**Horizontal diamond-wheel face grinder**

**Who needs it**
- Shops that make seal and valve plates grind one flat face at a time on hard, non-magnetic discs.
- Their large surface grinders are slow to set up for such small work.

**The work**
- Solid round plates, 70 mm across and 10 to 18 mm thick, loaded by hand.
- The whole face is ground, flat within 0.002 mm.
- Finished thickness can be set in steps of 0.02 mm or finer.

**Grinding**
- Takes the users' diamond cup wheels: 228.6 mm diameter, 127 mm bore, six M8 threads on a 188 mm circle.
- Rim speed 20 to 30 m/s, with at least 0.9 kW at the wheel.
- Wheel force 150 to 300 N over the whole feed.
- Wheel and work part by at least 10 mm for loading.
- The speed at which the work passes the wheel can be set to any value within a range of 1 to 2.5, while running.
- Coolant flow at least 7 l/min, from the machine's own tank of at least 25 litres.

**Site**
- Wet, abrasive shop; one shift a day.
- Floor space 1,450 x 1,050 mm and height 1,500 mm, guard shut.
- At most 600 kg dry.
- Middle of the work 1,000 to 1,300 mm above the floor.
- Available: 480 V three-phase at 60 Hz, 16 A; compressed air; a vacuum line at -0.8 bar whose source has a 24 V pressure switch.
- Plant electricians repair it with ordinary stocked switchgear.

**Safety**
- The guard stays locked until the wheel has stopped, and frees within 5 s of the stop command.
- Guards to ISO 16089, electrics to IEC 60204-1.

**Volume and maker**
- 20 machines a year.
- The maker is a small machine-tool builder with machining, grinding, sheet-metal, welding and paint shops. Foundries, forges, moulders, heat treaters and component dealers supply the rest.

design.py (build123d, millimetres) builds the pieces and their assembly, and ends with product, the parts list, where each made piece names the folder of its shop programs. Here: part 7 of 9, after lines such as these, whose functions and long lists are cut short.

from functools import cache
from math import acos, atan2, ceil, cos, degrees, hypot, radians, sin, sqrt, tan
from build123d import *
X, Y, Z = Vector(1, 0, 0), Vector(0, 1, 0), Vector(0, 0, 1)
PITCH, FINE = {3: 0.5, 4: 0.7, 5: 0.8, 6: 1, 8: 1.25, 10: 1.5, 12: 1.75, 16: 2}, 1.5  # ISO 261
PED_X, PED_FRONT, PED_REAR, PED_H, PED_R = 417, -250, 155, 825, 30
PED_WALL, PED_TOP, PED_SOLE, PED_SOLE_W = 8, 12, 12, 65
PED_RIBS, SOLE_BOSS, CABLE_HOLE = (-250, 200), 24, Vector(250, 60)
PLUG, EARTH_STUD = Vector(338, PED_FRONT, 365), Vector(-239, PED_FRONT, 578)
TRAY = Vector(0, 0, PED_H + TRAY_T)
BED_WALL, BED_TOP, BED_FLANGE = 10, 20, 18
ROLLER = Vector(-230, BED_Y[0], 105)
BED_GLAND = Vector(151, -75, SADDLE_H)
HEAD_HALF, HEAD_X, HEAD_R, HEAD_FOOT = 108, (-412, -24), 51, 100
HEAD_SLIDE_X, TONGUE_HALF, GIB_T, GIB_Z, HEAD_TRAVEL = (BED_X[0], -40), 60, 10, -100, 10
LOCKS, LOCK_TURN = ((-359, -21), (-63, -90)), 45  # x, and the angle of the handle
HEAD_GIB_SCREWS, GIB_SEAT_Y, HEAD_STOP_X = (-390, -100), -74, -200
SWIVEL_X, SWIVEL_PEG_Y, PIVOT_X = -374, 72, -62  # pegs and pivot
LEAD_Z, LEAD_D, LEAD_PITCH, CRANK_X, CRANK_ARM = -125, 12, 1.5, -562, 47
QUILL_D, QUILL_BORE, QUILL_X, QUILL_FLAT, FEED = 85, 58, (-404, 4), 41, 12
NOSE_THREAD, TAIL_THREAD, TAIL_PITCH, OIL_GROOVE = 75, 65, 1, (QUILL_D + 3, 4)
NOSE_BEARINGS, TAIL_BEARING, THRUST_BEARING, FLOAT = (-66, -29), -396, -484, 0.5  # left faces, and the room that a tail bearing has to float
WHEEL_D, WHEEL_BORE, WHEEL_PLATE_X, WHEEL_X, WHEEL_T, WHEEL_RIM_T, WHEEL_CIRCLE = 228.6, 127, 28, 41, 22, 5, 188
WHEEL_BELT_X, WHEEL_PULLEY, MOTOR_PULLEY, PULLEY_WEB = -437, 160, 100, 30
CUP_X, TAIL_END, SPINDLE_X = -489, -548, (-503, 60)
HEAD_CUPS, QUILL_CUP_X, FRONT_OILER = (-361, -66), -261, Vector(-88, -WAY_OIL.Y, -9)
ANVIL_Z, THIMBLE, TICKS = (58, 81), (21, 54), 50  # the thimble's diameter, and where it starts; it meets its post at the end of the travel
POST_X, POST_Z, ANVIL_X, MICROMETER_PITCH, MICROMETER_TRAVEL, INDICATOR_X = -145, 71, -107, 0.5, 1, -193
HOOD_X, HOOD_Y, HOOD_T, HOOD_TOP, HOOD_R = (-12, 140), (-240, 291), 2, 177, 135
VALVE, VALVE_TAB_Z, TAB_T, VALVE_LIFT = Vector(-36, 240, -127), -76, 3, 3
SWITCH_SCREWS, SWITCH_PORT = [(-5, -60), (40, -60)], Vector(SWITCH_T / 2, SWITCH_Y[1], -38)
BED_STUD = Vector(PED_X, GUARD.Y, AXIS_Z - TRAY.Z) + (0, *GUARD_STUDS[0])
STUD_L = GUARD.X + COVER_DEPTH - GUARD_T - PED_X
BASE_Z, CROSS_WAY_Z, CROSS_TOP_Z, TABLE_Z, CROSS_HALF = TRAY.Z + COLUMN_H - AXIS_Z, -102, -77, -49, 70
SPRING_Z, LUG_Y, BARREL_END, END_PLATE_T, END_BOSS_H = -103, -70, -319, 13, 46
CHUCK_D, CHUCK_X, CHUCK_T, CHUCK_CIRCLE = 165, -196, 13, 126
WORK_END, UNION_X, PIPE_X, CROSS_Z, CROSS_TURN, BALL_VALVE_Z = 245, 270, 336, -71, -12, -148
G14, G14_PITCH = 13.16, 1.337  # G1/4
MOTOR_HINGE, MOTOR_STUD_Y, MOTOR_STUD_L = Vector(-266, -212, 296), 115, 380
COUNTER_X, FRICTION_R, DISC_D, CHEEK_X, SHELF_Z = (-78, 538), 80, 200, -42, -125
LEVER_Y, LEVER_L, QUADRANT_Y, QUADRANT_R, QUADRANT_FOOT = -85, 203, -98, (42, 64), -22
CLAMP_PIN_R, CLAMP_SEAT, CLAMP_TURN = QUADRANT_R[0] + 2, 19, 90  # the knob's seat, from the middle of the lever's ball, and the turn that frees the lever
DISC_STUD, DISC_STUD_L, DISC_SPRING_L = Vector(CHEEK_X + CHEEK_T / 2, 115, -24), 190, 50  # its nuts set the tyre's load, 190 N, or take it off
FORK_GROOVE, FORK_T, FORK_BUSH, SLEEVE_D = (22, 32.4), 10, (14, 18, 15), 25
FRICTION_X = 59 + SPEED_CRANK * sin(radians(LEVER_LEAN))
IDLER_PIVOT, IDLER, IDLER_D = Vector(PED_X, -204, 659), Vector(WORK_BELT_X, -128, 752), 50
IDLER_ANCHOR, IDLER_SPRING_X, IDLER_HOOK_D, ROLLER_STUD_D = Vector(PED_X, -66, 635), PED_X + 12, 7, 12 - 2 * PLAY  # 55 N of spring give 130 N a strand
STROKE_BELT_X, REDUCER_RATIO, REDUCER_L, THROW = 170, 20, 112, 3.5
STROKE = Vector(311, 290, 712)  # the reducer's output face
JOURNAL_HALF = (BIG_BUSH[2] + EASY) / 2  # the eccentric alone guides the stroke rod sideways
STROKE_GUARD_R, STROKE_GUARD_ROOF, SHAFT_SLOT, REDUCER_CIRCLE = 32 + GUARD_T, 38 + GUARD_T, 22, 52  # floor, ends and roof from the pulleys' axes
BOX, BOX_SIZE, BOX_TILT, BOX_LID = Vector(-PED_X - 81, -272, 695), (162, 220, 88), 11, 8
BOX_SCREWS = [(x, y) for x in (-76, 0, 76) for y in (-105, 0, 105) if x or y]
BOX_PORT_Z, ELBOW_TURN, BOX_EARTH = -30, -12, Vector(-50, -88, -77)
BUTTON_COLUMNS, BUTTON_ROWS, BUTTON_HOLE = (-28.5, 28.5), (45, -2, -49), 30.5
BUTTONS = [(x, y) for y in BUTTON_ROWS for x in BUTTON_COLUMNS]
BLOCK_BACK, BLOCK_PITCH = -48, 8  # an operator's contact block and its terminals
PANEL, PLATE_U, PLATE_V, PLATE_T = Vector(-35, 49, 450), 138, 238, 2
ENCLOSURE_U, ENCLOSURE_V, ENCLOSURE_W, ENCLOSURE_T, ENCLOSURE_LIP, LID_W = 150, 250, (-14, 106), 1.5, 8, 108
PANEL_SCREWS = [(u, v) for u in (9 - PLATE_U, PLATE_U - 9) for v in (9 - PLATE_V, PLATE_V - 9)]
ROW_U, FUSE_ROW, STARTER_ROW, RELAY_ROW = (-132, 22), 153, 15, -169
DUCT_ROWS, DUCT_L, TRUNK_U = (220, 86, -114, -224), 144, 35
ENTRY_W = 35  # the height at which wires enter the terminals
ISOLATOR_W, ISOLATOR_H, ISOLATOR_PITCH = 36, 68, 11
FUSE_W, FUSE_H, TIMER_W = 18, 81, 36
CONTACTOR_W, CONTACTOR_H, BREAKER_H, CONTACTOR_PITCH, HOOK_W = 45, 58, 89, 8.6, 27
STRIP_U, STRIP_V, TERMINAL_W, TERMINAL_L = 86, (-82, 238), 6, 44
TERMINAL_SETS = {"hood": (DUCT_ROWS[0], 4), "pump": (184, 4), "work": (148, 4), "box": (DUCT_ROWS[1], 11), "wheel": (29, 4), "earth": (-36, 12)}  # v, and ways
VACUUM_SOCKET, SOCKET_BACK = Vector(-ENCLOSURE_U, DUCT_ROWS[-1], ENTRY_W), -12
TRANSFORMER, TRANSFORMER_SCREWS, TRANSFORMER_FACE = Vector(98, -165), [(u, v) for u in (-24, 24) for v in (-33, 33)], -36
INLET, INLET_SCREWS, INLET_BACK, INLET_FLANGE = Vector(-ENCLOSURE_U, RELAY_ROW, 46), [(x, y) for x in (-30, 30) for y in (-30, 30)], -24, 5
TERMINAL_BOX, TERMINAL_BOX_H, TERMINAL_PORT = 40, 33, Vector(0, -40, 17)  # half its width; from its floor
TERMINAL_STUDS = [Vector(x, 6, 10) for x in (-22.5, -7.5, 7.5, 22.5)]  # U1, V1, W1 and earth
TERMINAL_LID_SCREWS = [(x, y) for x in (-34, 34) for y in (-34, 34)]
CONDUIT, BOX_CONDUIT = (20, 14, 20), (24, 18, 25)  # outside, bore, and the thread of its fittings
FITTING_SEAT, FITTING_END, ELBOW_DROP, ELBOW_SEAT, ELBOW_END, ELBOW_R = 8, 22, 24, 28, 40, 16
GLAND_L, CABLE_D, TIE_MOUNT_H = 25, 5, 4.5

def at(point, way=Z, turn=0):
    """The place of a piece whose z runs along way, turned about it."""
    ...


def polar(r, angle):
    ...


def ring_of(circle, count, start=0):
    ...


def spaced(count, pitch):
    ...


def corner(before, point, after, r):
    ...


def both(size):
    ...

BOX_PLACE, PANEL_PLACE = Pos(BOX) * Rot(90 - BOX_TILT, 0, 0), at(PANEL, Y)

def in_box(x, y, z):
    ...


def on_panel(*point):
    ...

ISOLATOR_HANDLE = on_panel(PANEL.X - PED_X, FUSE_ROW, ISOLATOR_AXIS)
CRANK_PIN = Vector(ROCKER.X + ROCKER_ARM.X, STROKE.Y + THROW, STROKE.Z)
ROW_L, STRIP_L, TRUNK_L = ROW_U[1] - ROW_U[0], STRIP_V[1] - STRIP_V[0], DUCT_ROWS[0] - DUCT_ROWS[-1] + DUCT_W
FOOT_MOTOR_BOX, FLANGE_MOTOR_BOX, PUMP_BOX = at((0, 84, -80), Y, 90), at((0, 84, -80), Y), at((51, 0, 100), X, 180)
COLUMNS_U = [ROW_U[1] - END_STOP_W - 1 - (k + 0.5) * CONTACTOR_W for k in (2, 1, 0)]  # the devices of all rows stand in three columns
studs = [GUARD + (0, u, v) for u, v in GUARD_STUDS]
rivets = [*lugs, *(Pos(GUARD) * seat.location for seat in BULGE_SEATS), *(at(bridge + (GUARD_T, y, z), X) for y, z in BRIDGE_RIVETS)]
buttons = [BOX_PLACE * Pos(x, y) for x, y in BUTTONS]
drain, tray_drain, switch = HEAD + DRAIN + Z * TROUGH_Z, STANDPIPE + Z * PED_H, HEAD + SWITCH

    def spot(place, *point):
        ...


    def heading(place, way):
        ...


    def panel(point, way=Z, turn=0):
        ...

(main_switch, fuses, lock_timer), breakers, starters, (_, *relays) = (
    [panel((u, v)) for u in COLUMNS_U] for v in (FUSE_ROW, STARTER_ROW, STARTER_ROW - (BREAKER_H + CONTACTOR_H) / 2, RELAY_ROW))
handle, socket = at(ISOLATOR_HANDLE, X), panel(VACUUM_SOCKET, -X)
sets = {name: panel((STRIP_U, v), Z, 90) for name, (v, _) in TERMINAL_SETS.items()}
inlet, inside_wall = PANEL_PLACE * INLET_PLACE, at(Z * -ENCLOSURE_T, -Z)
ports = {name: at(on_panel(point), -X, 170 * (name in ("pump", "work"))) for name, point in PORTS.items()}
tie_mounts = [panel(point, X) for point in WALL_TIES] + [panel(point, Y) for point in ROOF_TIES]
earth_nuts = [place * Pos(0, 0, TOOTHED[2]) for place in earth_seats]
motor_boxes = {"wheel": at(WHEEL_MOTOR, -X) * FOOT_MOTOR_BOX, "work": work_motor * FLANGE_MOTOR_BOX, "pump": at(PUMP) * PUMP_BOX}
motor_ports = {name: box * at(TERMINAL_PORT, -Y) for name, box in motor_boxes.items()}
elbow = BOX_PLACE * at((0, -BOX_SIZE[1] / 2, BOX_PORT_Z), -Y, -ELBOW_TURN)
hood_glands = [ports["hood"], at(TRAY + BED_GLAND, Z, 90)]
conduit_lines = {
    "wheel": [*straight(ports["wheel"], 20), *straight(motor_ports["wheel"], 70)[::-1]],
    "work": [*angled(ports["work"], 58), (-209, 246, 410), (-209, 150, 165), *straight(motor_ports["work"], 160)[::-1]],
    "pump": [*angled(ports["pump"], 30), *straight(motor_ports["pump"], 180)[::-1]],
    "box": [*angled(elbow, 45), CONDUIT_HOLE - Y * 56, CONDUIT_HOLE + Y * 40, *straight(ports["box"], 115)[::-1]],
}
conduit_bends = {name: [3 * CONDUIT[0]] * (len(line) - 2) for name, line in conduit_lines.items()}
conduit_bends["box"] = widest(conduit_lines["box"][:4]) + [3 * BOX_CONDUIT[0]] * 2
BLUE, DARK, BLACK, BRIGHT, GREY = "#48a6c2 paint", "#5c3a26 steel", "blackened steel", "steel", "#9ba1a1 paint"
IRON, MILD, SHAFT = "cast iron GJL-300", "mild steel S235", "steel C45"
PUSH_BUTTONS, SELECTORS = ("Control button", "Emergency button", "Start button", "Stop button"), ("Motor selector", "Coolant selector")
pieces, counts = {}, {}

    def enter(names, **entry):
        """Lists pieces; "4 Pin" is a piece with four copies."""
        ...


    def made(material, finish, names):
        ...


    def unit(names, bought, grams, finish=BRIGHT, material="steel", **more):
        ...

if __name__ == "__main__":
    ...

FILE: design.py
    def copies(names):
        """A name stands for all copies of its piece; Pin-2..4 stands for three of them."""
        found = []
        for name in names.split(", "):
            piece, _, numbers = name.partition("-")
            span = [int(n) for n in numbers.split("..")] if numbers else [1, counts.get(piece)]
            found += [f"{piece}-{k}" for k in range(span[0], span[-1] + 1)] if piece in counts else [name]
        return found

    def xyz(point):
        return [round(v, 4) for v in Vector(point)]

    def thread(name, male, d, pitch, start, end):
        """start and end are points of the piece, or stations on its z."""
        start, end = (xyz(Z * p if isinstance(p, (int, float)) else p) for p in (start, end))
        pieces[name].setdefault("threads", []).append({"male": male, "d": d, "pitch": pitch, "from": start, "to": end})

    made(IRON, BLUE, "Pedestal, Bed, Head slide, Headstock, Yoke bracket, Cross base, Cross table, Work head, End plate, Speed plate, Motor plate")
    made(MILD, BLUE, "Drive frame, Bearing cheek, Rod lug, Speed fork, Fork sleeve, Fork tongue, Stroke bracket, Bracket foot, Reducer cheek, Eccentric housing, Stroke guard, Stroke guard side, Drive screen, Drive guard, Rocker bracket, 2 Rocker ear, Stroke rod, Eccentric eye, 3 Pin eye")
    made("ductile iron GJS-600", BLUE, "Rocker, Rocker arm, Feed finger, Lever hub, Idler arm")
    made(IRON, DARK, "Head gib, Cross gib, Wheel pulley, Work pulley, Motor pulley, 2 Small pulley, Reducer pulley, Friction disc, Friction wheel")
    made(MILD, BLUE, "Door, Tray, Front rim, Rear rim, Quill cover, Way cover, Rear way cover, Slot shield, Splash plate, Splash angle, Back plate, 2 Plate bracket, Tank pan, 2 Tank side, Tank weir, Tank lid, Tank hatch, Hose hanger, Tool box, Tool box lid")
    made(MILD, BLUE, "Top guard rim, Top guard bead, Top guard face, Top guard back, 2 Guard tab, Low guard rim, Low guard bead, Low guard face, Low guard back, 12 Guard foot, Guard skirt, Skirt back, Cover rim, Cover bead, Cover face, Idler bulge, Shaft bridge, 22 Guard lug")
    made(MILD, BLUE, "Trough wrap, Trough left, Trough right, Baffle, Hood wrap, Hood left, Hood right, Hood lid, Hood grip, Valve tab, Front guide, Rear guide, Drip cup, Hinge barrel")
    made(MILD, BLUE, "Door knuckle, Door pin, Latch bush, Chain tube, Standpipe, Drain collar, Rod collar, 2 Drain spigot, Hinge leaf, 2 Hinge knuckle, Hinge pin, 2 Hinge rib, 2 Damper pin, Balance weight, Feed weight, Trim weight, 5 Tank boss, 2 Guard stud, Motor hinge")
    made(SHAFT, BLUE, "2 Swivel screw, 2 Lock screw, 3 Lock handle, Ball crank, Crank handle, Oil stem, Stop post, Micrometer screw, Stop clamp, Lever shaft, Spring barrel, Lug nut, 2 Work cap, Eccentric cap, Rocker shaft, 3 Rod pin, Slide link, 2 Link pin, Link post, Idler bolt")
    made(SHAFT, DARK, "Chain roller, 2 Roller stud, Pulley nut, Thrust cup, Tail cap, Wheel plate, Yoke bar, Front rod, Rear rod, Quadrant, Work nut, Flinger, Inspection plug, Indicator arm")
    made(SHAFT, BLACK, "Feed shaft, Hand lever, Work sleeve, Lever tube, Lever ball, Clamp rod, Clamp knob")
    made(SHAFT, BRIGHT, "Latch spindle, Lead screw, Inner spacer, Outer spacer, 2 Tail spacer, Cover spacer, Tail ring, Cam collar, Motor pin, 2 Tension saddle, Spring seat, Countershaft, Shift collar, Fork rod, Speed crank, Idler stud, Idler, Eccentric")
    made(SHAFT, BRIGHT, "Spring rod, Spring lug, Work spacer, Union adaptor, Chuck back, Chuck plate, Work holder")
    made(MILD, "zinc steel", "Latch tongue, 4 Enclosure pillar, Mounting plate")
    made("alloy steel 42CrMo4", BLUE, "Balance rod")
    made("stainless steel 420", "stainless steel", "Wheel spindle, Work spindle")
    made("nitriding steel 31CrMoV9", BRIGHT, "Quill, Quill dog, Feed cam")
    made("bronze CuSn12", "bronze", "Lead nut, Shift ring")
    made("stainless steel 304", "stainless steel", "Nose ring")
    made("brass C360", "brass", "Clamp pad")
    made("copper", "copper", "Nozzle")
    made("aluminium 5052-H32", "aluminium", "Shutter, Motor shelf")
    made("aluminium 5052-H32", "black paint", "Name plate, Number plate")

    for standard, names in {
        "ISO4762 M5x16": "4 Reducer screw",
        "ISO4762 M8x30": "4 Bracket screw", "ISO4762 M10x50": "4 Cross base screw",
        "ISO4017 M16x50": "4 Levelling screw",
        "ISO4017 M10x25": "4 Flange bolt", "ISO4017 M12x40": "10 Bed bolt",
        "ISO7380 M3x6": "6 Plate screw", "ISO10642 M5x16": "2 Quadrant screw",
        "ISO7045 M4x6": "25 Device screw", "ISO7045 M4x12": "20 Box screw",
        "ISO4026 M5x5": "4 Small set screw", "ISO4026 M8x45": "Head stop screw",
        "ISO4032 M6": "15 Plain nut", "ISO4032 M12": "3 Tension nut", "ISO4032 M16": "4 Levelling nut",
        "ISO7089 M8": "4 Motor washer", "ISO7089 M12": "10 Bed washer", f"ROD M12x{MOTOR_STUD_L}": "Tension stud", f"ROD M6x{DISC_STUD_L}": "Disc stud",
        "ISO2338 6x20": "2 Bracket dowel", "ISO2338 10x24": "Fork pin", "ISO2338 12x40": "3 Swivel peg",
        "BEARING 6206": "Tail bearing inner, Tail bearing outer", "BEARING 6207": "Work tail inner, Work tail outer",
        "ORING 56x2": "2 Chuck ring", "ORING 20x2": "Adaptor ring",
    }.items():
        enter(names, bought=standard)
    for standard, names in {  # wetted by the coolant
        "ISO4762 M4x16 A2": "8 Work cap screw", "ISO4762 M8x16 A2": "4 Chuck screw", "ISO4762 M8x20 A2": "6 Wheel screw",
        "ISO10642 M4x25 A2": "3 Holder screw", "ISO4032 M5": "8 Lid nut", "ISO4035 M20x1.5 A2": "Wheel nut", "ISO7089 M20": "Wheel washer",
    }.items():
        enter(names, bought=standard, material="stainless steel 304", finish="stainless steel")
    for standard, names in {  # painted with the machine
        "ISO4762 M6x20": "12 Flange screw", "ISO4762 M8x40": "4 Rocker screw",
        "ISO4017 M8x20": "11 Mounting bolt",
        "ISO7380 M6x25": "4 Earth stud", "ISO4762 M6x25": "9 Cap screw", "ISO10642 M6x25": "10 Countersunk screw",
        "ISO4026 M8x20": "5 Large set screw", "ISO4026 M6x20": "6 Gib screw", "ISO4026 M6x10": "12 Set screw",
        "RIVET 3x3": "28 Guard rivet", "ISO7045 M5x20": "Cover screw", "ISO7045 M5x12": "39 Guard screw",
    }.items():
        enter(names, bought=standard, finish=BLUE)
    enter("29 Casing bolt", bought="ISO4017 M6x12 A2", material="stainless steel 304", finish=BLUE)

    WHEEL_DRIVE, WORK_DRIVE = "brake motor IEC 80 B3, 240/480 V three-phase, 1.1 kW, 3450 rpm, power-off brake 8 N m", "motor IEC 80 B14, 240/480 V three-phase, 0.25 kW, 840 rpm"
    REDUCER, DIAMOND_WHEEL, SPINDLE_BEARING = "planetary gearbox 60, 20:1, with input shaft", "diamond cup wheel 6A2 228.6 x 23 x 127", "angular contact ball bearing 7207 P5"
    UNION, BALL_VALVE, COOLANT_VALVE = "rotary union G1/4", "ball valve G1/4", "plunger valve G1/4, spring-closed, hose tail 16"
    HOOD_SWITCH, ECCENTRIC_BEARING = "safety interlock switch with guard lock 75 x 75 x 15, tongue-operated, positive opening, spring-locked 500 N, contact 24 V 1 A, solenoid 24 V 3 W, with cable, IP67", "double-row angular contact ball bearing 3206-2RS"
    unit("Wheel motor case", WHEEL_DRIVE, 13500, GREY)
    unit("Wheel motor shaft", WHEEL_DRIVE, 210)
    unit("Work motor case", WORK_DRIVE, 10300, GREY)
    unit("Work motor shaft", WORK_DRIVE, 210)
    unit("Reducer case", REDUCER, 1100, BLACK)
    unit("Reducer input, Reducer output", REDUCER, 150)
    unit("Pump", "immersion coolant pump 240/480 V three-phase, 90 W, 220 deep, 10 l/min at 0.3 bar", 3200, GREY, "aluminium")
    unit("Wheel body", DIAMOND_WHEEL, 1400, "aluminium", "aluminium")
    unit("Wheel rim", DIAMOND_WHEEL, 250, "dark grey plastic", "bakelite")

    unit("4 Spindle bearing inner", SPINDLE_BEARING, 100)
    unit("4 Spindle bearing outer", SPINDLE_BEARING, 190)
    unit("Eccentric bearing inner", ECCENTRIC_BEARING, 100)
    unit("Eccentric bearing outer", ECCENTRIC_BEARING, 190)
    unit("2 Flange housing", "flange bearing UCFL 204", 370, BLUE, "cast iron")
    unit("2 Flange insert", "flange bearing UCFL 204", 80)
    unit("Eccentric bush", "graphite-plugged bronze bush ISO 4379 24 x 28 x 15", 21, "bronze", "bronze")
    unit("5 Pin bush", "graphite-plugged bronze bush ISO 4379 12 x 16 x 15", 11, "bronze", "bronze")
    unit("4 Fork bush", "oil-filled sintered bronze bush ISO 2795 14 x 18 x 15", 11, "bronze", "bronze")
    unit("2 Ear bush", "oil-filled sintered bronze bush ISO 2795 25 x 30 x 20", 29, "bronze", "bronze")
    unit("Thrust bearing inner, Thrust bearing outer", "double-row angular contact ball bearing 3003-2RS", 28)
    unit("2 Idler bearing inner", "sealed ball bearing 6001-2RS", 6)
    unit("2 Idler bearing outer", "sealed ball bearing 6001-2RS", 16)
    unit("Stud circlip", "circlip DIN 471 12 x 1", 0.6, BLACK, "spring steel", flexible=True)
    unit("Idler circlip", "circlip DIN 472 28 x 1.2", 1.8, BLACK, "spring steel", flexible=True)
    unit("Spindle locknut", "self-locking locknut KMK 7", 70)
    unit("Quill key screw", "set screw with dog point ISO 4028 M10 x 16", 7, BLUE)
    for name, size, grams in (
        ("9 Cross pin", "3 x 18", 0.6), ("Stop clamp pin", "4 x 28", 1.7),
        ("Clamp pin", "4 x 20", 1.3), ("Speed crank pin", "5 x 36", 3.6), ("2 Rocker pin", "8 x 50", 11.5),
    ):
        unit(name, f"spring pin ISO 8752 {size}", grams, BLUE if name in ("Stop clamp pin", "2 Rocker pin") else BLACK, "spring steel")
    unit("Quill wiper", "wiper seal in a steel case 85 x 95 x 7, NBR", 25, "black rubber", "rubber NBR")
    unit("3 Spindle seal", "shaft seal DIN 3760 AS 45 x 60 x 7, NBR", 15, "black rubber", "rubber NBR")
    unit("Tail seal", "shaft seal DIN 3760 AS 40 x 52 x 7, NBR", 11, "black rubber", "rubber NBR")
    unit("4 Trough washer", "sealing ring DIN 7603 A 6 x 12", 0.7, "copper", "copper")
    unit("Hood switch body", HOOD_SWITCH, 130, GREY, "PBT-GF30")
    DAMPER = "oil damper 15, stroke 100, 800 N, with eyes 8, damped as it extends to 30 mm/s at 420 N"
    unit("Damper tube", DAMPER, 95, "stainless steel", "stainless steel 304")
    unit("Damper rod", DAMPER, 40, "stainless steel", "stainless steel 304")
    unit("Interlock tongue", "cranked tongue for a guard interlock", 35, "stainless steel", "stainless steel 304")
    unit("4 Way wiper", "way wiper for a 60 degree dovetail, NBR on a steel back", 12, "black rubber", "rubber NBR")
    unit("Wheel pulley key", "key DIN 6885 A 8 x 7 x 16", 7)
    unit("Work pulley key", "key DIN 6885 A 10 x 8 x 16", 9)
    unit("Cam key", "key DIN 6885 A 5 x 5 x 16", 3)
    unit("Feather key", "key DIN 6885 A 6 x 6 x 110", 30)
    unit("2 Small pulley key", "key DIN 6885 A 6 x 6 x 28", 8)
    unit("Wheel belt", "V-belt SPZ 1962", 140, "black rubber", "rubber")
    unit("Work belt", "cogged V-belt XPZ 1520", 110, "black rubber", "rubber")
    unit("Stroke belt", "link V-belt Z/10, 1020 long", 75, "black rubber", "rubber")  # it opens to go round the countershaft, and is tightened by taking out a link
    unit("Friction tyre", "friction ring NBR 160 x 144 x 16", 70, "black rubber", "rubber NBR")
    unit("Disc spring", "compression spring 15 x 2, free length 78, 14 active coils", 16, material="spring steel")
    unit("Idler spring", "extension spring 16 x 2, free length 105, 40 active coils", 46, material="spring steel")
    unit("Slide spring", "compression spring 22 x 2.5, free length 290, 28 active coils", 70, material="spring steel")
    unit("Tail wave spring", "bearing preload wave spring 61 x 52, free height 5", 4, material="spring steel")
    unit("Work wave spring", "bearing preload wave spring 71 x 61, free height 5", 5, material="spring steel")
    unit("Brake spring", "wave spring 31 x 21, free height 6, 150 N at 3", 3, material="spring steel")
    unit("Brake ring", "friction lining ring 54 x 38 x 3", 6, "dark grey plastic", "bakelite")
    unit("Clamp spring", "compression spring 7.6 x 0.8, free length 25, 8 active coils", 1, material="spring steel")
    unit("Latch spring washer", "curved spring washer DIN 137 A 8, free height 1.7", 0.5, BLACK, "spring steel")
    unit("Chain", "roller chain 12.7 x 4, 30 links", 130, DARK)
    unit("3 Head oil cup", "wick oiler 24, M8 x 1", 45, BLUE)
    unit("2 Work oil cup", "wick oiler 22, M8 x 1", 35, BLUE)
    unit("6 Way oiler", "oiler with a snap cap, M6", 6, BLUE)
    unit("2 Door eye", "eye bolt DIN 444 M5 x 14", 5, BLUE)
    unit("Latch knob", "ball knob 24, M6", 10, "black plastic", "bakelite")
    unit("Hand lever ball", "ball knob 27, M8", 14, "black plastic", "bakelite")
    unit("Star knob", "star knob DIN 6336 63, M10", 70, "black plastic", "bakelite")
    unit("Guard nut", "collar nut DIN 6331 M10", 22, BLUE)
    unit("Indicator screw", "knurled screw M6 x 40", 18, DARK)
    unit("Indicator lock", "knurled screw M4 x 6", 5, DARK)
    unit("Union rotor", UNION, 80)
    unit("Union body", UNION, 220, "aluminium", "aluminium")
    unit("2 Nipple", "hexagon nipple G1/4 x 45", 35, "brass", "brass")
    unit("Pipe cross", "pipe cross G1/4", 120, "zinc steel")
    unit("Pipe plug", "pipe plug G1/4", 18, "zinc steel")
    unit("Vacuum gauge", "vacuum gauge 57, G1/4", 130, "black paint")
    unit("Ball valve", BALL_VALVE, 150, "brass", "brass")
    unit("Valve lever", BALL_VALVE, 25, "#d9a514 plastic")
    unit("Vacuum pipe", "pipe nipple G1/4 x 75", 45, "zinc steel")
    unit("Hose plug", "quick-coupling plug G1/4", 25, "zinc steel")
    unit("Coolant valve", COOLANT_VALVE, 380, "brass", "brass")
    unit("Valve plunger", COOLANT_VALVE, 50, "brass", "brass")
    unit("Nozzle coupling", "compression coupling G1/4 female for pipe 10", 42, "brass", "brass")
    unit("Filter bag", "filter bag 25 micron, 130 x 200 x 230, with an elastic collar", 90, "white fabric", "felt")
    unit("Coolant hose", "PVC hose 16 x 22", 250, "#333a16 plastic", "rubber", tube=22)
    unit("Drain hose", "PVC hose 22 x 28", 330, "#8a5230 plastic", "rubber", tube=28)
    unit("Return hose", "PVC hose 22 x 28, 0.67 m", 200, "#333a16 plastic", "rubber", tube=28)
    unit("2 Hose clip", "hose clip DIN 3017 16-25", 12)
    unit("2 Drain clip", "hose clip DIN 3017 20-32", 13)
    ENCLOSURE, ISOLATOR = "steel enclosure 300 x 500 x 120 with hinged door and key latch, IP54", "isolator switch 3-pole 600 V 16 A, side-operated, with extension shaft and lockable handle"
    PALE, CHARCOAL = "#d8d8d0 plastic", "#3c3f42 plastic"
    unit("Enclosure", ENCLOSURE, 4100, GREY)
    unit("Enclosure lid", ENCLOSURE, 1950, GREY)
    unit("Enclosure latch", ENCLOSURE, 45, "zinc steel", "zinc")
    unit("Enclosure gasket", "foam gasket 7 x 3 for the enclosure's door", 10, "black rubber", "foam")
    unit("3 Mounting rail", f"DIN rail EN 60715 35 x 7.5, {ROW_L} long", 55, "zinc steel")
    unit("Terminal rail", f"DIN rail EN 60715 35 x 7.5, {STRIP_L} long", 115, "zinc steel")
    for ducts, covers, length in (("4 Row duct", "4 Row duct cover", DUCT_L), ("Trunk duct", "Trunk duct cover", TRUNK_L)):
        for names, grams in ((ducts, 0.2 * length), (covers, 0.06 * length)):
            unit(names, f"slotted wiring duct 25 x 60 with cover, {length} long", round(grams), "#8c9194 plastic", "PVC")
    unit("Isolator knob", ISOLATOR, 160, "#d8261a plastic")
    for names, bought, grams, finish in (
        ("Isolator", ISOLATOR, 110, PALE), ("Isolator plate", ISOLATOR, 35, "#e8c21a plastic"),
        ("Lock timer", "off-delay timer relay 24 V 60 Hz 1 VA, set to 3 s, contact 5 A, for DIN rail", 70, PALE), ("Vacuum socket", "panel socket M12, 2-pole, 60 V 4 A, thread M16 x 1.5, IP67", 12, CHARCOAL),
        ("Control fuses", "fuse holder 3-pole 600 V for DIN rail, with cartridge fuses 10 x 38, two 0.5 A aM and one 2 A gG", 190, PALE),
        ("3 Contactor", "contactor 3-pole 600 V 6 A AC-3, coil 24 V 60 Hz 4.5 VA, for DIN rail", 180, CHARCOAL),
        ("2 Control relay", "contactor relay 4 NO 10 A, coil 24 V 60 Hz 4.5 VA, for DIN rail", 180, CHARCOAL),
        *((f"{name} breaker", f"motor circuit breaker 3-pole 600 V, {amps} A, magnetic trip {trip} A, with auxiliary contact and link block, for DIN rail", 290, PALE)
          for name, amps, trip in (("Wheel", "1.6 to 2.5", 33), ("Work", "0.63 to 1", 13), ("Pump", "0.25 to 0.4", 5))),
        ("Control terminals", "terminal blocks 4 mm2 600 V for DIN rail, set of 11", 90, "#a9adb0 plastic"),
        ("4 Motor terminals", "terminal blocks 4 mm2 600 V for DIN rail, set of 4", 33, "#a9adb0 plastic"), ("Earth bar", "earth bar 12-way 63 A, brass in a carrier for DIN rail", 110, "#4f9e3a plastic"),
        ("18 End stop", "end clamp for DIN rail", 8, CHARCOAL), ("Supply inlet", "panel inlet IEC 60309, 3P+E 480 V 16 A, 7 h, IP44", 150, "#c0281e plastic"),
        ("3 Cable gland", "cable gland M16 x 1.5 for 4 to 8, IP68", 8, "#8c9194 plastic"), ("3 Gland locknut", "locknut M16 x 1.5", 1, "#8c9194 plastic"),
        ("5 Tie mount", "self-adhesive cable tie mount 19 x 19", 1, PALE),
    ):
        unit(names, bought, grams, finish, "PA6 V0")
    unit("Transformer", "control transformer 240/480 V to 24 V, 63 VA, 60 Hz", 1300, "#4a4038 paint")
    unit("3 Terminal lid", "terminal box lid 80 x 80, as it comes with the motor", 50, GREY, "aluminium")
    unit("Cable grommet", "rubber grommet for a hole of 25, bore 8", 9, "black rubber", "rubber NBR")
    unit("Shaft grommet", "rubber grommet for a hole of 12, bore 8", 1, "black rubber", "rubber NBR")
    unit("Earth washer", "toothed lock washer DIN 6798 A 4.3", 0.1, "zinc steel", "spring steel")
    unit("12 Toothed washer", "toothed lock washer DIN 6798 A 6.4, A2", 0.4, "stainless steel", "stainless steel 304")
    unit("Button box", "push-button enclosure, six holes 30.5", 900, GREY, "aluminium")
    unit("Button lid", "push-button enclosure, six holes 30.5", 380, GREY, "aluminium")
    unit("4 Legend plate", "legend plate 30.5, grey", 3, "#4d565c paint", "aluminium")
    unit("2 Stop legend plate", "legend plate 30.5, red", 3, "#d23a28 paint", "aluminium")
    for name, bought, colour in (
        ("Control button", "illuminated push button switch 30.5, guarded, 24 V", "#7a0c14"), ("Emergency button", "emergency stop switch 30.5, mushroom, 24 V", "#d8261a"),
        ("Start button", "push button switch 30.5, black, 24 V", "black"), ("Stop button", "push button switch 30.5, red, 24 V", "#e0442a"),
        ("Motor selector", "selector switch 30.5, three positions, 24 V", "black"), ("Coolant selector", "selector switch 30.5, two positions, 24 V", "black"),
    ):
        unit(f"{name} body", bought, 110, "aluminium", "zinc")
        unit(f"{name} cap", bought, 12, f"{colour} plastic", "PA6")
    unit("5 Button ring", "ring nut for a 30.5 operator", 8, "aluminium", "aluminium")
    unit("Lamp guard", "guard ring for a 30.5 operator", 20, "aluminium", "aluminium")
    unit("4 Conduit gland", "conduit fitting M20 for conduit 20", 35, "zinc steel", "zinc")
    unit("Box conduit gland", "conduit fitting M25 for conduit 24", 45, "zinc steel", "zinc")
    unit("2 Enclosure elbow", "conduit elbow M20", 65, "zinc steel", "zinc")
    unit("Conduit elbow", "conduit elbow M25", 90, "zinc steel", "zinc")
    unit("3 Conduit locknut", "locknut M20 x 1.5", 6, "zinc steel")
    unit("Box conduit locknut", "locknut M25 x 1.5", 8, "zinc steel")
    for name, metres in (("Wheel conduit", 0.2), ("Motor conduit", 1.05), ("Pump conduit", 0.55)):
        unit(name, f"liquid-tight conduit 20, {metres} m", round(200 * metres), "#9c9c98 plastic", "rubber", tube=CONDUIT[0])
    unit("Box conduit", "liquid-tight conduit 24, 0.65 m", 170, "#aaa592 plastic", "rubber", tube=BOX_CONDUIT[0])

    MALE, FEMALE = True, False
    for row in (
        ("Inspection plug", MALE, 30, 1.5, 0, -PED_WALL), ("Pedestal", FEMALE, 30, 1.5, PLUG, PLUG + Y * PED_WALL),
        ("Roller stud", MALE, 8, 1.25, 0, -14), ("Bed", FEMALE, 8, 1.25, ROLLER - Y, ROLLER + Y * 17), ("Pedestal", FEMALE, 8, 1.25, IDLER_ANCHOR, IDLER_ANCHOR - X * 14),
        ("Idler bolt", MALE, 10, 1.5, 0, -16), ("Pedestal", FEMALE, 10, 1.5, IDLER_PIVOT, IDLER_PIVOT - X * 16), ("Way oiler", MALE, 6, 1, 0, -6),
        ("Guard stud", MALE, 10, 1.5, 0, -16), ("Guard stud", MALE, 10, 1.5, STUD_L, STUD_L + 17),
        ("Bed", FEMALE, 10, 1.5, BED_STUD, BED_STUD - X * 16), ("Quill key screw", MALE, 10, 1.5, 0, -10.7), *(("Hood switch body", FEMALE, 6, 1, (0, y, z), (11, y, z)) for y, z in SWITCH_SCREWS),
        ("Pedestal", FEMALE, 10, 1.5, *((x, studs[1].Y, studs[1].Z) for x in (PED_X, PED_X - 16))),
        ("Swivel screw", MALE, 10, 1.5, 35, 0), *(("Head slide", FEMALE, 10, 1.5, (SWIVEL_X, side * HEAD_HALF, LEAD_Z), (SWIVEL_X, side * (SWIVEL_PEG_Y + 9), LEAD_Z)) for side in (-1, 1)),
        ("Lock screw", MALE, 8, 1.25, 36, 0), *(("Head slide", FEMALE, 8, 1.25, (x, -HEAD_HALF, GIB_Z), (x, GIB_SEAT_Y - 6, GIB_Z)) for x, _ in LOCKS),
        ("Lead screw", MALE, LEAD_D, LEAD_PITCH, HEAD_X[0] - CRANK_X, HEAD_X[0] + 59 - CRANK_X), ("Lead nut", FEMALE, LEAD_D, LEAD_PITCH, 0, 30),
        ("Nose ring", MALE, 75, 1.5, 16, 2), ("Quill", FEMALE, 75, 1.5, QUILL_X[1], QUILL_X[1] - 16),
        ("Wheel spindle", MALE, 30, 1.5, WHEEL_BELT_X - 9, WHEEL_BELT_X - 29), ("Pulley nut", FEMALE, 30, 1.5, 0, 21),  # cut left-hand
        ("Wheel spindle", MALE, 12, 1.75, THRUST_BEARING, SPINDLE_X[0]), ("Tail cap", FEMALE, 12, 1.75, 0, 26),  # cut left-hand
        ("Wheel spindle", MALE, 35, 1.5, NOSE_BEARINGS[0], NOSE_BEARINGS[0] - 12), ("Spindle locknut", FEMALE, 35, 1.5, 0, 9),
        ("Oil stem", MALE, 8, 1, 0, -9), ("Quill", FEMALE, 8, 1, (0, 41, QUILL_CUP_X), (0, 29, QUILL_CUP_X)),
        ("Micrometer screw", MALE, 8, MICROMETER_PITCH, THIMBLE[1], 6), ("Stop post", FEMALE, 8, MICROMETER_PITCH, (-15, 0, 0), (15, 0, 0)),
        ("Stop clamp", MALE, 6, 1, 18, 4), ("Stop post", FEMALE, 6, 1, 18, 4),
        ("Spring barrel", MALE, 30, 1.5, 30, 0), ("End plate", FEMALE, 30, 1.5, END_BOSS_H, 16),
        ("Spring lug", MALE, 10, 1.5, TABLE_Z - SPRING_Z - 1, TABLE_Z - SPRING_Z + 18), ("Lug nut", FEMALE, 10, 1.5, 0, 21),
        ("Work spindle", MALE, 36, 2, CHUCK_X + 42, CHUCK_X + 26), ("Chuck back", FEMALE, 36, 2, 45, 26),
        ("Work spindle", MALE, 35, 1.5, WORK_END - 20, WORK_END), ("Work nut", FEMALE, 35, 1.5, 0, 21),
        ("Union adaptor", MALE, 16, 1.5, -3, -16), ("Work spindle", FEMALE, 16, 1.5, WORK_END, WORK_END - 18),
        *((name, MALE, 8, 1, 0, -7) for name in ("Head oil cup", "Work oil cup")),
        ("Door eye", MALE, 5, 0.8, (0, 6, 0), (0, 14, 0)), ("Latch knob", FEMALE, 6, 1, -10, 1), ("Hand lever ball", FEMALE, 8, 1.25, -11.5, 1),
        ("Star knob", FEMALE, 10, 1.5, 0, 20), ("Guard nut", FEMALE, 10, 1.5, 0, 15), ("Indicator screw", MALE, 6, 1, 0, -40), ("Indicator lock", MALE, 4, 0.7, 0, -6),
        ("Tail ring", MALE, TAIL_THREAD, TAIL_PITCH, 6, FLOAT), ("Quill", FEMALE, TAIL_THREAD, TAIL_PITCH, QUILL_X[0], TAIL_BEARING - 1),
        ("Eccentric cap", MALE, 8, 1.25, -2.5, -14), ("Eccentric", FEMALE, 8, 1.25, *((THROW, 0, CRANK_PIN.X - STROKE.X - z) for z in both(JOURNAL_HALF))),
        ("Clamp rod", MALE, 5, 0.8, LEVER_L + CLAMP_SEAT - 1, LEVER_L + CLAMP_SEAT + 7), ("Clamp knob", FEMALE, 5, 0.8, 0, 9),
        ("Friction wheel", MALE, 33, 1, FORK_GROOVE[1] + 2, FORK_GROOVE[1] + 10), ("Shift collar", FEMALE, 33, 1, 0, 10), ("Flange insert", FEMALE, 5, 0.8, (14.5, 0, 29.5), (10, 0, 29.5)),
        ("Button ring", FEMALE, 30, 1.5, 0.8, 13), ("Lamp guard", FEMALE, 30, 1.5, 0.8, 13), *((f"{name} body", MALE, 30, 1.5, 0, 13) for name in PUSH_BUTTONS + SELECTORS),
        *((name, MALE, d, FINE, 0, -8) for name, d in (("Conduit elbow", 25), ("Box conduit gland", 25), ("Isolator plate", 22), ("Enclosure elbow", 20), ("Conduit gland", 20), ("Cable gland", 16), ("Vacuum socket", 16))),
        *((name, FEMALE, d, FINE, 0, 3.5) for name, d in (("Box conduit locknut", 25), ("Conduit locknut", 20), ("Gland locknut", 16))),
        ("Button box", FEMALE, 25, FINE, *((0, y - BOX_SIZE[1] / 2, BOX_PORT_Z) for y in (0, 3))), ("Button box", FEMALE, 4, PITCH[4], BOX_EARTH, BOX_EARTH - Z * 8),
        ("Bed", FEMALE, 16, FINE, BED_GLAND, BED_GLAND - Z * BED_WALL),
        *(("Enclosure", FEMALE, 5, PITCH[5], (u, v, -PLATE_T), (u, v, ENCLOSURE_W[0] + ENCLOSURE_T)) for u, v in PANEL_SCREWS),
        ("Pedestal", FEMALE, 22, FINE, ISOLATOR_HANDLE, ISOLATOR_HANDLE - X * PED_WALL),
        *(("Wheel body", FEMALE, 8, 1.25, (x, y, 0), (x, y, 17)) for x, y in ring_of(WHEEL_CIRCLE, 6)),
        *(("Work motor case", FEMALE, 6, 1, (x, y, 0), (x, y, -12)) for x, y in ring_of(100, 4, 45)),
        *(("Reducer case", FEMALE, 5, 0.8, (x, y, face), (x, y, face + deep)) for face, deep in ((0, -10), (-REDUCER_L, 12)) for x, y in ring_of(REDUCER_CIRCLE, 4, 45)),
        *(("Button box", FEMALE, 4, 0.7, (x, y, -BOX_LID), (x, y, -BOX_LID - 9)) for x, y in BOX_SCREWS),
    ):
        thread(*row)
    for name, box in (("Wheel motor case", FOOT_MOTOR_BOX), ("Work motor case", FLANGE_MOTOR_BOX), ("Pump", PUMP_BOX)):
        thread(name, FEMALE, CONDUIT[2], FINE, spot(box, TERMINAL_PORT), spot(box, TERMINAL_PORT + Y * 6))
        for x, y in TERMINAL_LID_SCREWS:
            thread(name, FEMALE, 4, PITCH[4], spot(box, x, y, TERMINAL_BOX_H), spot(box, x, y, TERMINAL_BOX_H - 12))
    for name, male, *span in (
        ("Union adaptor", FEMALE, UNION_X - WORK_END, UNION_X - WORK_END - 13), ("Nozzle coupling", FEMALE, 0, 14),
        ("Union rotor", MALE, 0, -11), ("Union body", FEMALE, (0, -21, PIPE_X - UNION_X), (0, -10, PIPE_X - UNION_X)),
        ("Nipple", MALE, -11, 0), ("Nipple", MALE, -34, -45), ("Vacuum pipe", MALE, -11, 0), ("Vacuum pipe", MALE, -64, -75),
        *(("Pipe cross", FEMALE, way * 25, way * 14) for way in (Z, -Z, Y, -Y)), *(("Ball valve", FEMALE, way * 28, way * 17) for way in (Z, -Z)),
        ("Vacuum gauge", MALE, 0, -10), ("Pipe plug", MALE, 0, -9), ("Hose plug", FEMALE, 0, -11), ("Coolant valve", MALE, X * (HOOD_X[0] - VALVE.X), X * (HOOD_X[0] - VALVE.X + 13)),
    ):
        thread(name, male, G14, G14_PITCH, *span)

    bodies = {
        "frame": "Pedestal",  # motor plate and head slide swing when they are set, and the motor shelf as the tyre wears
        "door": "Door, Door knuckle, Latch bush",
        "door latch": "Latch spindle, Latch spring washer, Latch tongue, Plain nut-1, Latch knob",
        "chain roller": "Chain roller",
        "left lock": "Lock screw-1, Lock handle-1",
        "right lock": "Lock screw-2, Lock handle-2",
        "wheel head": "Headstock, Brake ring, Brake spring, Quill wiper, Bracket dowel, Head oil cup-1..2, Way oiler-1..2, Large set screw-1..2, Quill key screw, Yoke bracket, Bracket screw-1..2, Top guard rim, Top guard bead, Top guard face, Top guard back, Guard tab, Guard screw-1..2, Guard lug-1..8, Guard rivet-1..8",
        "head crank": "Lead screw, Ball crank, Crank handle, Cross pin-2",
        "quill": "Quill, Quill dog, Spindle bearing outer-1..2, Outer spacer, Nose ring, Spindle seal-1, Tail bearing outer, Tail wave spring, Tail ring, Tail seal, Clamp pad, Quill cover, Cover spacer, Cover screw, Oil stem, Head oil cup-3, Stop post, Indicator arm, Indicator screw, Indicator lock",
        "micrometer": "Micrometer screw",
        "stop clamp": "Stop clamp, Stop clamp pin",
        "wheel spindle": "Wheel spindle, Spindle bearing inner-1..2, Inner spacer, Spindle locknut, Tail bearing inner, Tail spacer, Wheel pulley key, Wheel pulley, Pulley nut, Thrust bearing inner, Tail cap, Wheel plate, Wheel body, Wheel rim, Wheel screw, Wheel washer, Wheel nut",
        "thrust cup": "Thrust cup, Thrust bearing outer",
        "hand feed": "Feed shaft, Feed cam, Cam key, Cam collar, Set screw-3, Hand lever, Cross pin-3, Cross pin-5, Hand lever ball",
        "yoke": "Yoke bar, Front rod, Rear rod, Feed weight, Trim weight, Large set screw-3..4, Feed finger, Cap screw-1, Cross pin-4",
        "chain": "Chain",
        "wheel motor": "Wheel motor shaft, Motor pulley, Set screw-4",
        "work motor": "Work motor shaft, Friction disc, Set screw-12",
        "countershaft": "Countershaft, Flange insert, Small set screw-1..2, Feather key, Small pulley, Small pulley key, Set screw-5..6",
        "friction wheel": "Friction wheel, Friction tyre, Shift collar",
        "speed fork": "Speed fork, Shift ring, Fork sleeve, Fork tongue, Fork bush-1..2",
        "speed lever": "Lever shaft, Lever hub, Lever tube, Lever ball, Speed crank, Fork pin, Speed crank pin, Clamp spring, Clamp rod, Clamp pin",
        "lever clamp": "Clamp knob",
        "idler arm": "Idler arm, Fork bush-3..4, Idler stud, Idler bearing inner, Stud circlip",
        "idler": "Idler, Idler bearing outer, Idler circlip",
        "reducer": "Reducer input, Reducer pulley, Set screw-7",
        "eccentric": "Reducer output, Eccentric, Eccentric bearing inner, Eccentric cap",
        "stroke rod": "Stroke rod, Eccentric eye, Pin eye-3, Eccentric bush, Pin bush-3",
        "rocker": "Rocker, Rocker shaft, Rocker arm, Rocker pin, Rod pin-3, Link pin-1",
        "slide link": "Slide link, Pin bush-4..5",
        "cross slide": "Cross table, Cross gib, Gib screw-3..6, Set screw-8..11, Link post, Link pin-2, Spring lug, Lug nut, Lock handle-3, Way cover, Rear way cover, Way wiper, Way oiler-3..6, Slot shield, Splash plate, Splash angle, Guard screw-3..21, Work wave spring, Work head, Cap screw-2..9, Work oil cup, Work cap, Spindle seal-2..3, Work cap screw, Spindle bearing outer-3..4, Work tail outer",
        "work spindle": "Work spindle, Spindle bearing inner-3..4, Work tail inner, Work sleeve, Flinger, Work spacer, Work pulley key, Work pulley, Work nut, Chuck back, Chuck plate, Chuck ring, Chuck screw, Work holder, Holder screw, Union adaptor, Adaptor ring, Union rotor",
        "union": "Union body, Nipple, Pipe cross, Vacuum gauge, Pipe plug, Ball valve, Vacuum pipe, Hose plug",
        "vacuum valve": "Valve lever",
        "hood": "Hood wrap, Hood left, Hood right, Hood lid, Interlock tongue, Guard screw-22..25, Lid nut-1..4, Hood grip, Valve tab, Plate screw-5..6, Hinge leaf, Hinge barrel, Hinge rib-2, Balance rod, Balance weight, Large set screw-5, Front guide, Rear guide, Drip cup, Damper pin-2, Cross pin-9",
        "damper tube": "Damper tube",
        "damper rod": "Damper rod",
        "shutter": "Shutter",
        "coolant valve": "Valve plunger",
        "isolator": "Isolator knob",
        "enclosure door": "Enclosure lid, Enclosure gasket, Earth stud-3, Toothed washer-3, Plain nut-4, Plain nut-8",
        "enclosure latch": "Enclosure latch",
        **{name.lower(): f"{name} cap" for name in PUSH_BUTTONS + SELECTORS},
    }

    def joined(how, base, others):
        return [[other, copy, how] for copy in copies(base) for other in copies(others)]

    def paired(how, first, second):
        return [[a, b, how] for a, b in zip(copies(first), copies(second))]

    def joint(name, kind, on, point, axis, span=None, **more):
        """The joint has the name of the body that it moves."""
        return {"name": name, "type": kind, "on": on, "moves": name, "at": xyz(point), "axis": xyz(axis), **({"range": list(span)} if span else {}), **more}

    def put(names, *moves):
        """The pieces come in against these moves, which lead from their place outward."""
        if len(moves) == 1:
            return {"put": copies(names), "from": xyz(moves[0].normalized()), "travel": round(moves[0].length)}
        return {"put": copies(names), **({"path": [xyz(move) for move in moves]} if moves else {})}

    def each(names, *moves):
        return [put(name, *moves) for name in names.split(", ")]

    def group(name, first, *steps):
        return {"group": name, "steps": [put(first), *steps]}

    def set_rivets(first, last):
        return [put(f"Guard rivet-{k}", heading(rivets[k - 1], Z * 20)) for k in range(first, last + 1)]

    def riveted(first, last):
        return [put(f"Guard lug-{first}..{last}", X * 80), *set_rivets(first, last)]

    def laid(name, how="wound"):  # the belts come endless and are laid over their pulleys
        return {"put": copies(name), "in_place": how}

    box_way = in_box(0, 0, 1) - BOX
    box_up = in_box(0, 1, 0) - BOX
    stroke_turn = 360 * REDUCER_RATIO * FRICTION_R / FRICTION_X  # of the work motor, for one stroke
    gauge_way = Vector(*polar(1, CROSS_TURN - 90))
    left_feet, right_feet, inner_feet = "Guard foot-1..4", "Guard foot-5..8", "Guard foot-9..12"
    motor_breakers = "Wheel breaker, Work breaker, Pump breaker"
    on_rails = {
        "Mounting rail-1": "Isolator, Control fuses, Lock timer, End stop-1..2", "Mounting rail-2": f"{motor_breakers}, End stop-3..4",
        "Mounting rail-3": "Control relay, End stop-5..6", "Terminal rail": "Control terminals, Motor terminals, Earth bar, End stop-7..18",
    }

    # Supply: 480 V three-phase, 60 Hz, 3.4 A from the shop at the inlet X0, through the isolator Q1. The transformer T1, fused on both sides in F1, gives 24 V, 1.1 A.
    # Wheel motor M1, 1.1 kW, 2 A; work motor M2, 0.25 kW, 0.9 A; pump M3, 90 W, 0.3 A: each has its own circuit breaker Q2 to Q4, contactor K1 to K3, terminals X1 to X3, and four wires in a conduit.
    # Button box, eleven wires in its conduit from X4: control on S1 with its lamp pulls in K4, which holds itself until the emergency stop S2 cuts off all five coils.
    # Cycle start S3 pulls in K5, which holds itself until cycle stop S4, a breaker, the hood switch S7 (four cores from X5) or the vacuum source's switch at X6 opens; it feeds the selectors S5 (K1, K2) and S6 (K3).
    # S7 closes only with the hood shut and locked. The timer K6 takes the current off its solenoid at the start, and gives it back 3 s after the stop.
    # The brake of M1 is fed from the motor's own terminals: when K1 drops out it closes, and stops the wheel in about a second.
    # The earth bar XE joins the supply's earth to the motors, transformer, 0 V, button box, enclosure and pedestal; a strap across the hinges bonds the door. No clamp takes more than two wires.
    POWER, EARTH, CONTROL, RETURN_WIRE = "1.5 mm2 black 600 V", "1.5 mm2 green-yellow", "0.75 mm2 red 600 V", "0.75 mm2 white 600 V"
    MOTORS = (("wheel", "Wheel motor case-1", "Wheel conduit-1", 2), ("work", "Work motor case-1", "Motor conduit-1", 0.9), ("pump", "Pump-1", "Pump conduit-1", 0.3))
    BOX_NETS = "24V ARMED ON READY START RUN WHEEL WORK PUMP 0V PE".split()
    ends, harnesses = {}, []

    def end(name, copy, place, out, pins, by="ferrule", **more):
        """pins: the points of place at which the wires end."""
        pins = {pin: spot(place, point) for pin, point in pins.items()}
        ends[name] = {"on": copy, "by": by, "at": xyz(sum(pins.values(), Vector()) / len(pins)), "out": xyz(heading(place, out)), "pins": {pin: xyz(p) for pin, p in pins.items()}, **more}

    def terminal_row(name, copy, place, y, pitch, pins):
        pins = pins.split() if isinstance(pins, str) else [str(k + 1) for k in range(pins)]
        end(name, copy, place, (Y * y).normalized(), {pin: (x, y, ENTRY_W) for pin, x in zip(pins, spaced(len(pins), pitch))}, row=xyz(heading(place, X)))

    def lug(name, copy, place, out, d=6):
        end(name, copy, place, out, {"1": (0, 0, 0)}, f"ring M{d}", row=xyz(heading(place, Z)))

    for tag, copy, place, height, pitch, top, bottom in (
        ("Q1", "Isolator-1", main_switch, ISOLATOR_H, ISOLATOR_PITCH, "1 3 5", "2 4 6"), ("F1", "Control fuses-1", fuses, FUSE_H, FUSE_W, "1 3 5", "2 4 6"),
        ("K6", "Lock timer-1", lock_timer, FUSE_H, ISOLATOR_PITCH, "A1 B1 16", "15 18 A2"),
        *((f"K{k + 3}", f"Control relay-{k}", place, CONTACTOR_H, CONTACTOR_PITCH, "13 23 33 43 A1", "14 24 34 44 A2") for k, place in enumerate(relays, 1)),
    ):
        terminal_row(f"{tag}t", copy, place, height / 2, pitch, top)
        terminal_row(f"{tag}b", copy, place, -height / 2, pitch, bottom)
    for k, (copy, breaker, starter) in enumerate(zip(copies(motor_breakers), breakers, starters), 1):
        terminal_row(f"Q{k + 1}", copy, breaker, BREAKER_H / 2, CONTACTOR_PITCH, "1 3 5 13 14")
        terminal_row(f"K{k}", f"Contactor-{k}", starter, -CONTACTOR_H / 2, CONTACTOR_PITCH, "2 4 6 A1 A2")
    for tag, name, copy in zip(("X1", "X2", "X3", "X5", "X4", "XE"), (*motor_boxes, "hood", "box", "earth"), copies("Motor terminals, Control terminals, Earth bar")):
        for side, y in (("p", TERMINAL_L / 2), ("f", -TERMINAL_L / 2)):  # the panel's side and the field's
            terminal_row(tag + side, copy, sets[name], y, TERMINAL_W, TERMINAL_SETS[name][1])
    terminal_row("T1", "Transformer-1", panel(TRANSFORMER, Z, 90), -TRANSFORMER_FACE, CONTACTOR_PITCH, "H1 H4 PE X1 X2")
    inlet_pins = [(x, y, INLET_BACK) for x, y in ring_of(26.5, 4, 45)]
    end("X0", "Supply inlet-1", inlet, -Z, dict(zip(("L1", "L2", "L3"), inlet_pins)))
    end("X0e", "Supply inlet-1", inlet, -Z, {"PE": inlet_pins[3]})
    end("X6", "Vacuum socket-1", socket, -Z, {pin: (x, 0, SOCKET_BACK) for pin, x in zip("12", both(3))})
    for k, (name, copy, _, _) in enumerate(MOTORS, 1):
        end(f"M{k}", copy, motor_boxes[name], -Y, dict(zip(("U1", "V1", "W1", "PE"), TERMINAL_STUDS)), "ring M4", row=xyz(heading(motor_boxes[name], Z)))
    for k, (name, pins) in enumerate(zip(PUSH_BUTTONS + SELECTORS, ("13 14 X1 X2", "11 12", "13 14", "11 12", "13 14 23 24", "13 14"))):
        end(f"S{k + 1}", f"{name} body-1", buttons[k], -Z, {pin: (0, y, BLOCK_BACK) for pin, y in zip(pins.split(), spaced(len(pins.split()), BLOCK_PITCH))}, row=xyz(box_up))
    end("S7", "Hood switch body-1", at(switch + SWITCH_PORT + Y * 4, Y), Z, dict(zip(("11", "12", "E1", "E2"), ring_of(2.4, 4, 45))), "lead")
    lug("E1", "Earth stud-1", earth_nuts[0] * Pos(0, 0, 5.2), -Y)
    lug("E2", "Earth stud-2", earth_nuts[1] * Pos(0, 0, 5.2), -Y)
    lug("E3", "Earth stud-3", earth_nuts[2] * Pos(0, 0, 5.2), Y)
    lug("E4", "Device screw-25", BOX_PLACE * Pos(BOX_EARTH + Z * 0.5), X, 4)
    lug("E5", "Earth stud-4", earth_nuts[3] * Pos(0, 0, 5.2), -X)

    def run(*via, inside=None, **more):
        """Wires that are dressed from one end or hold to the next along points."""
        first, *points, last = via
        return {"via": [first, 0, *map(xyz, points), last], "dressed": True, **({"in": inside} if inside else {}), **more}

    def hold(point, way, **more):
        return {"at": xyz(point), "along": xyz(way), **more}

    def daisy(net, wire, amps, pins):
        """Wires from each pin to the next."""
        pins = pins.split()
        return [[net, a, b, wire, amps] for a, b in zip(pins, pins[1:])]

    def harness(name, after, holds, runs, **more):
        named = {stop for r in runs for stop in r["via"] if isinstance(stop, str)}
        harnesses.append({"name": name, "after": after, "ends": {tag: e for tag, e in ends.items() if tag in named}, "holds": holds, "runs": runs, **more})

    def through(name):
        """Points along the middle of a conduit."""
        line = [Vector(p) for p in conduit_lines[name]]
        return [p for k, r in enumerate(conduit_bends[name]) for p in corner(*line[k:k + 3], r)]

    def round_elbow(fitting):
        return [spot(fitting, Z * -10), *corner(fitting.position, spot(fitting, Z * ELBOW_DROP), spot(fitting, ELBOW_END, 0, ELBOW_DROP), ELBOW_R)]

    def in_duct(copy, middle, way, branches):
        """Strings the branches (name, point) along a duct, and returns the last breakout."""
        (last, start), *others = sorted(((name, middle + way * (point - middle).dot(way)) for name, point in branches), key=lambda b: round(b[1].dot(way), 3))
        for k, (name, point) in enumerate(others):
            apart = (point - start).length > 1
            if apart or k == 0:
                breakout = f"Y{len(breakouts) + 1}"
                breakouts[breakout] = hold(point, way)
                panel_runs.append(run(last, breakout, inside=copy) if k else run(last, *[start] * apart, breakout))
                last, start = breakout, point
            panel_runs.append(run(last, name))
        return last, start

    def placed(tags):
        return [(tag, Vector(ends[tag]["at"])) for tag in tags.split()]

    breakouts, panel_runs = {}, []
    *rows, (lowest, _) = [in_duct(copy, on_panel(0, v, ENTRY_W), -X, branches) for copy, v, branches in zip(copies("Row duct"), DUCT_ROWS, (
        placed("Q1t F1t K6t"), placed("F1b K6b Q2 Q3 Q4"), placed("K1 K2 K3 K4t K5t"), placed("K4b K5b") + [("X0e", starters[0].position), ("X6", starters[0].position + X * 20)]))]
    last, _ = in_duct("Trunk duct-1", on_panel(TRUNK_U, 0, ENTRY_W), -Z, rows + placed("X1p X2p X3p X4p X5p XEp T1"))
    harness("Panel", "Lid nut-5", breakouts, panel_runs + [run(last, on_panel(TRUNK_U, DUCT_ROWS[-1], ENTRY_W), lowest)], wires=[
        *([f"1L{k}", f"Q1t.{2 * k - 1}", f"F1t.{2 * k - 1}", POWER, 0.2] for k in (1, 2)),
        *(wire for k in (1, 2, 3) for wire in daisy(f"1L{k}", POWER, 3.2, " ".join(f"{tag}.{2 * k - 1}" for tag in ("Q1t", "Q4", "Q3", "Q2")))),
        *daisy("2L1", POWER, 0.2, "F1b.2 T1.H1"), *daisy("2L2", POWER, 0.2, "F1b.4 T1.H4"),
        *([f"{phase}{m}", f"K{m}.{2 * k}", f"X{m}p.{k}", POWER, motor[3]] for m, motor in enumerate(MOTORS, 1) for k, phase in enumerate("UVW", 1)),
        *(["PE", f"XEp.{k}", pin, EARTH] for k, pin in zip((1, 2, 9, 10, 11, 12), "X0e.PE T1.PE X3p.4 X2p.4 X4p.11 X1p.4".split())), ["PE>0V", "XEp.3", "T1.X2", EARTH],
        *daisy("24VT", CONTROL, 1.1, "T1.X1 F1t.5"), *daisy("24V", CONTROL, 1.1, "X4p.1 F1b.6 K6b.15 K6t.A1"), *daisy("ARMED", CONTROL, 1.1, "X4p.2 K4t.13"), *daisy("ON", CONTROL, 1.1, "X4p.3 K4b.14 K4t.A1 K5t.23"),
        *daisy("READY", CONTROL, 0.2, "X4p.4 K5t.13"), *daisy("START", CONTROL, 0.2, "X4p.5 K5b.14 K6t.B1 X5p.1"), *daisy("SHUT", CONTROL, 0.2, "X5p.2 Q4.13"), *daisy("UNLOCK", CONTROL, 0.2, "K6t.16 X5p.3"),
        *daisy("TRIP1", CONTROL, 0.2, "Q4.14 Q3.13"), *daisy("TRIP2", CONTROL, 0.2, "Q3.14 Q2.13"), *daisy("TRIP3", CONTROL, 0.2, "Q2.14 X6.1"),
        *daisy("CYCLE", CONTROL, 0.2, "X6.2 K5t.A1"), *daisy("RUN", CONTROL, 0.6, "K5b.24 X4p.6"),
        *([net, f"X4p.{k + 6}", f"K{k}.A1", CONTROL, 0.2] for k, net in enumerate(BOX_NETS[6:9], 1)), *daisy("0V", RETURN_WIRE, 1.1, "T1.X2 K5b.A2 K4b.A2 K1.A2 K2.A2 K3.A2 X4p.10 K6b.A2 X5p.4"),
    ])

    ties = [spot(place, Z * (TIE_MOUNT_H + 3.7)) for place in tie_mounts[:2]]
    gap = FUSE_ROW - ISOLATOR_H / 2 - 15
    harness("Supply", "Lid nut-5", {f"tie {k + 1}": hold(point, Z, tie=f"Tie mount-{k + 1}") for k, point in enumerate(ties)}, [
        run("X0", Vector(ends["X0"]["at"]) - X * 28, on_panel(-112, RELAY_ROW + 32, 78), ties[0] - Z * 25, "tie 1"), run("tie 1", "tie 2", cover="yellow sleeve"),
        run("tie 2", ties[1] + Z * 20, on_panel(COLUMNS_U[0], gap, 78), on_panel(COLUMNS_U[0], gap, ENTRY_W), "Q1b"),
    ], wires=[[f"L{k}", f"X0.L{k}", f"Q1b.{2 * k}", POWER, 3.4] for k in (1, 2, 3)])

    for m, (name, _, copy, amps) in enumerate(MOTORS, 1):
        start = [spot(ports[name], Z * -10)] if name == "wheel" else round_elbow(ports[name])
        harness(f"{name.capitalize()} motor", copy, {}, [run(f"X{m}f", *start, *through(name), spot(motor_ports[name], Z * -10), f"M{m}", inside=copy)],
                wires=[*([f"{phase}{m}", f"X{m}f.{k}", f"M{m}.{phase}1", POWER, amps] for k, phase in enumerate("UVW", 1)), ["PE", f"X{m}f.4", f"M{m}.PE", EARTH]])

    spine = {f"row {k + 1}": hold(in_box(0, y, -70), box_up) for k, y in enumerate(BUTTON_ROWS)}
    harness("Button box", "Device screw-25", {"entry": hold(in_box(0, -78, -62), box_up - box_way), **spine}, [
        run("X4f", spot(ports["box"], Z * -10), *through("box")[::-1], *round_elbow(elbow)[::-1], "entry", inside="Box conduit-1"),
        run("entry", *(in_box(x, y, -70) for x, y in ((-62, -68), (-62, 85), (0, 85))), "row 1", cover="spiral"),  # a loop that lets the lid come off
        run("entry", "E4"), run("row 1", "row 2"), run("row 2", "row 3"),
        *(run(f"row {k // 2 + 1}", in_box(x, y, -70), f"S{k + 1}") for k, (x, y) in enumerate(BUTTONS)),
    ], wires=[
        *(wire for k, (amps, pins) in enumerate((
            (1.1, "S2.11"), (1.1, "S2.12 S1.13"), (0.3, "S1.14 S4.11 S1.X1"), (0.2, "S4.12 S3.13"), (0.2, "S3.14"), (0.6, "S5.13 S6.13 S5.23"), (0.2, "S5.14"), (0.2, "S5.24"), (0.2, "S6.14"),
        )) for wire in daisy(BOX_NETS[k], CONTROL, amps, f"X4f.{k + 1} {pins}")),
        ["0V", "X4f.10", "S1.X2", RETURN_WIRE, 0.1], ["PE", "X4f.11", "E4.1", EARTH],
    ])

    seals = {f"gland {k + 1}": hold(spot(place, Z * (GLAND_L - 5)), heading(place, Z), by=f"Cable gland-{k + 1}") for k, place in enumerate(hood_glands)}
    roof_ties = {f"tie {k}": hold(spot(place, Z * (TIE_MOUNT_H + CABLE_D / 2)), X, tie=f"Tie mount-{k}") for k, place in enumerate(tie_mounts[2:], 3)}
    harness("Hood switch", "Lid nut-5", {**seals, **roof_ties}, [
        {"via": ["X5f", 59, "gland 1", 148, "tie 3", 81, "tie 4", 81, "tie 5", 595, xyz(CABLE_HOLE + (-40, 0, 745)), *(xyz(CABLE_HOLE + Z * z) for z in (790, 850)), xyz(TRAY + BED_GLAND - Z * 50), "gland 2", 95, "S7"]},
    ], cables=[{"kind": "4x0.34 oil-resistant cable", "d": CABLE_D, "from": "X5f", "to": "S7", "cores": [
        ["START", "1", "11", "brown", 0.2], ["SHUT", "2", "12", "black", 0.2], ["UNLOCK", "3", "E1", "white", 0.2], ["0V", "4", "E2", "blue", 0.2]]}])

    harness("Earthing", "Device screw-25", {"gland": hold(spot(ports["earth"], Z * (GLAND_L - 5)), X, by="Cable gland-3")}, [
        {"via": ["XEf", 59, "gland", 400, [-250, 20, 470], "E1"]}, {"via": ["XEf", 80, "E2"]},
    ], wires=[["PE", f"XEf.{k}", f"{tag}.1", "6 mm2 green-yellow" if tag == "E1" else EARTH] for k, tag in ((6, "E1"), (4, "E2"))])
    harness("Door strap", "Device screw-25", {}, [{"via": ["E5", 145, "E3"]}], wires=[["PE", "E5.1", "E3.1", EARTH]])

    product = {
        "name": "Horizontal diamond-wheel face grinder",
        "yearly": 20,
